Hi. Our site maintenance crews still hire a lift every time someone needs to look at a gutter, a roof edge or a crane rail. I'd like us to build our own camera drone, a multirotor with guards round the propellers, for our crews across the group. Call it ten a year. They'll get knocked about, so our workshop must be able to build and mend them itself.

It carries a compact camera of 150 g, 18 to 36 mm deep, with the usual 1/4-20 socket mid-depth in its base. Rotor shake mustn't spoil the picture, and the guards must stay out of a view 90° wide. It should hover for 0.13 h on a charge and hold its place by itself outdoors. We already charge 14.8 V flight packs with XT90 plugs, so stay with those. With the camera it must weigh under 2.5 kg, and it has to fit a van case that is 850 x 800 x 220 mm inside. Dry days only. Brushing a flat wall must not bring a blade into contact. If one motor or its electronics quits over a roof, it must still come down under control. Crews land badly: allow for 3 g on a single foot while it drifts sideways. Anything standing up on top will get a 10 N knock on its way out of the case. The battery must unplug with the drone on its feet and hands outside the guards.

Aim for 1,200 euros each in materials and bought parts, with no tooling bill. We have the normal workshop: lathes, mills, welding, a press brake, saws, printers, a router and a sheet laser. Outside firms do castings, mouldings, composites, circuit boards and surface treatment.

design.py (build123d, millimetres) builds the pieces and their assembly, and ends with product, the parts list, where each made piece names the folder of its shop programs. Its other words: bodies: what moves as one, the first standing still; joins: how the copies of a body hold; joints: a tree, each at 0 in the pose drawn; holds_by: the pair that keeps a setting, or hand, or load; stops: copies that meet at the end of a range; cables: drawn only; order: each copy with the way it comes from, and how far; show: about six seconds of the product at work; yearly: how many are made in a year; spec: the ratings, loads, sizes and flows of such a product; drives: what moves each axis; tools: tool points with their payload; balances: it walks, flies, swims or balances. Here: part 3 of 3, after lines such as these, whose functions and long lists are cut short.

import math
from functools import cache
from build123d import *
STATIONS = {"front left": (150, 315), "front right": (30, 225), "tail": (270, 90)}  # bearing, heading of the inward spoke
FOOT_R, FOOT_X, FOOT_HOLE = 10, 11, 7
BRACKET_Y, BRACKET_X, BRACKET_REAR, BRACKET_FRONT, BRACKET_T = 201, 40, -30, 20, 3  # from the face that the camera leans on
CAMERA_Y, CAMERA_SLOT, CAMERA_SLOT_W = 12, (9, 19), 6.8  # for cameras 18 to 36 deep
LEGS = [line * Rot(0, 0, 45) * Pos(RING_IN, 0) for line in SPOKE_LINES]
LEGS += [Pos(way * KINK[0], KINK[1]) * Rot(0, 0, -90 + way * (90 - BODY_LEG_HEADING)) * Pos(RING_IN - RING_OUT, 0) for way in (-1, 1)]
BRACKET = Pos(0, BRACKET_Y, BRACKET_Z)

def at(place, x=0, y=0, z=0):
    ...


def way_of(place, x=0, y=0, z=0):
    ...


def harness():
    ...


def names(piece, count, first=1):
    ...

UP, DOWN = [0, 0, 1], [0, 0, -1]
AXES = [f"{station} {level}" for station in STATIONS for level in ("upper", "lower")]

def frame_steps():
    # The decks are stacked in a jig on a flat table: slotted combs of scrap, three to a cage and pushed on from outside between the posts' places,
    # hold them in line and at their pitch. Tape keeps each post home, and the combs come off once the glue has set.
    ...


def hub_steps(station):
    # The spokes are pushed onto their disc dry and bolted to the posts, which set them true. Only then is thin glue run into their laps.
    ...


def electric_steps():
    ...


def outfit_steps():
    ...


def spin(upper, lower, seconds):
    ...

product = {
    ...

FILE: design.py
    # Direct drive at 0.0122 N m/A and 0.19 ohm: 0.10 N m at 8.6 A, and 0.16 N m at 13.5 A and 8300 rpm, which takes 13.2 V of the 13.7 V that the loaded pack gives.
    # The six rotors then lift 44 N, twice the weight with the camera. Hover with the camera takes 0.08 N m at 5800 rpm.
    "drives": [{"joint": axis, "by": [f"Motor stator-{n}", f"Motor rotor-{n}"], "rated": 0.1, "peak": 0.16, "speed": 49800, "brake": False} for n, axis in enumerate(AXES, 1)],
    "tools": [{"on": "Camera bracket-1", "at": list(at(BRACKET, 0, CAMERA_Y, BRACKET_T + 20)), "payload_kg": 0.15}],
    "balances": True,
    # Rails
    #   14.8 V, 90 A: the pack (160 A), its 10 AWG leads, the XT90 in the flank panel, and two 10 AWG leads soldered into the distribution board.
    #     Six drives draw 25 A in hover and 80 A at most; the flight controller scales its throttle by the pack's voltage, so a full pack gives no more.
    #     The XT90 and the XT30s have the standard polarity: plus (red) at the square end, minus (black) at the bevelled end.
    #     As on any flight pack, nothing in this rail can switch off in the air. The charger watches each cell through the balance lead.
    #   14.8 V, 25 A, six times: a blade fuse on the board, XT30 and two 16 AWG leads to a speed controller. A shorted drive blows its own fuse, and five fly on.
    #   14.8 V, 2 A: the board's fused tap, JST XH and two leads to the power unit.
    #   5 V, 3 A: power unit to the flight controller, with the battery's voltage on the third wire. The controller passes it on to puck, receiver and lamp.
    # Motors: each has a 30 A speed controller, commanded by a three-wire lead from its port on the flight controller.
    #   Three phase leads with bullet connectors run along the inward spoke to the motor, 14 A at full thrust.
    # Encoders and brakes: none; the speed controllers read the idle phase.
    # Sensors: gyroscopes, accelerometers and barometer in the flight controller. The puck's six-core lead runs down the mast to a six-pin port:
    #   5 V, ground, TX and RX for the satellite receiver, SDA and SCL for the compass.
    # Radio receiver: a three-wire lead to the flight controller. Status lamp, on the flank panel: a red and a black lead from its port.
    # Stop: the disarm command stops the drives. The battery plug cuts every rail; it pulls straight out of the left flank, outside all three cages,
    #   with the aircraft on its feet. The lamp warns at 3.6 V a cell; after ten seconds under 3.4 V, or on loss of signal, the aircraft lands.
    "cables": harness(),
    "order": [*frame_steps(), *(step for station in range(len(STATIONS)) for step in hub_steps(station)), *electric_steps(), *outfit_steps()],
    "show": [{"light": True, "seconds": 0.5}, spin(1, 1, 1.2), spin(5, 5, 1.5), spin(10, 8, 1.5), spin(13, 13, 1.5)],
    "spec": {
        "grams": 1900,
        "size": [755, 691, 187],
        "volts": 14.8,
        "run_hours": 0.13,
        "loads": [*({"on": disc, "newtons": 15, "way": UP} for disc in names("Hub disc", 3)),  # full thrust of a pair
                  {"on": "Leg-11", "newtons": 36, "way": way_of(LEGS[10], -1), "at": list(at(LEGS[10], FOOT_X, 0, 2))}],  # a drifting landing at 3 g on one foot
    },
}
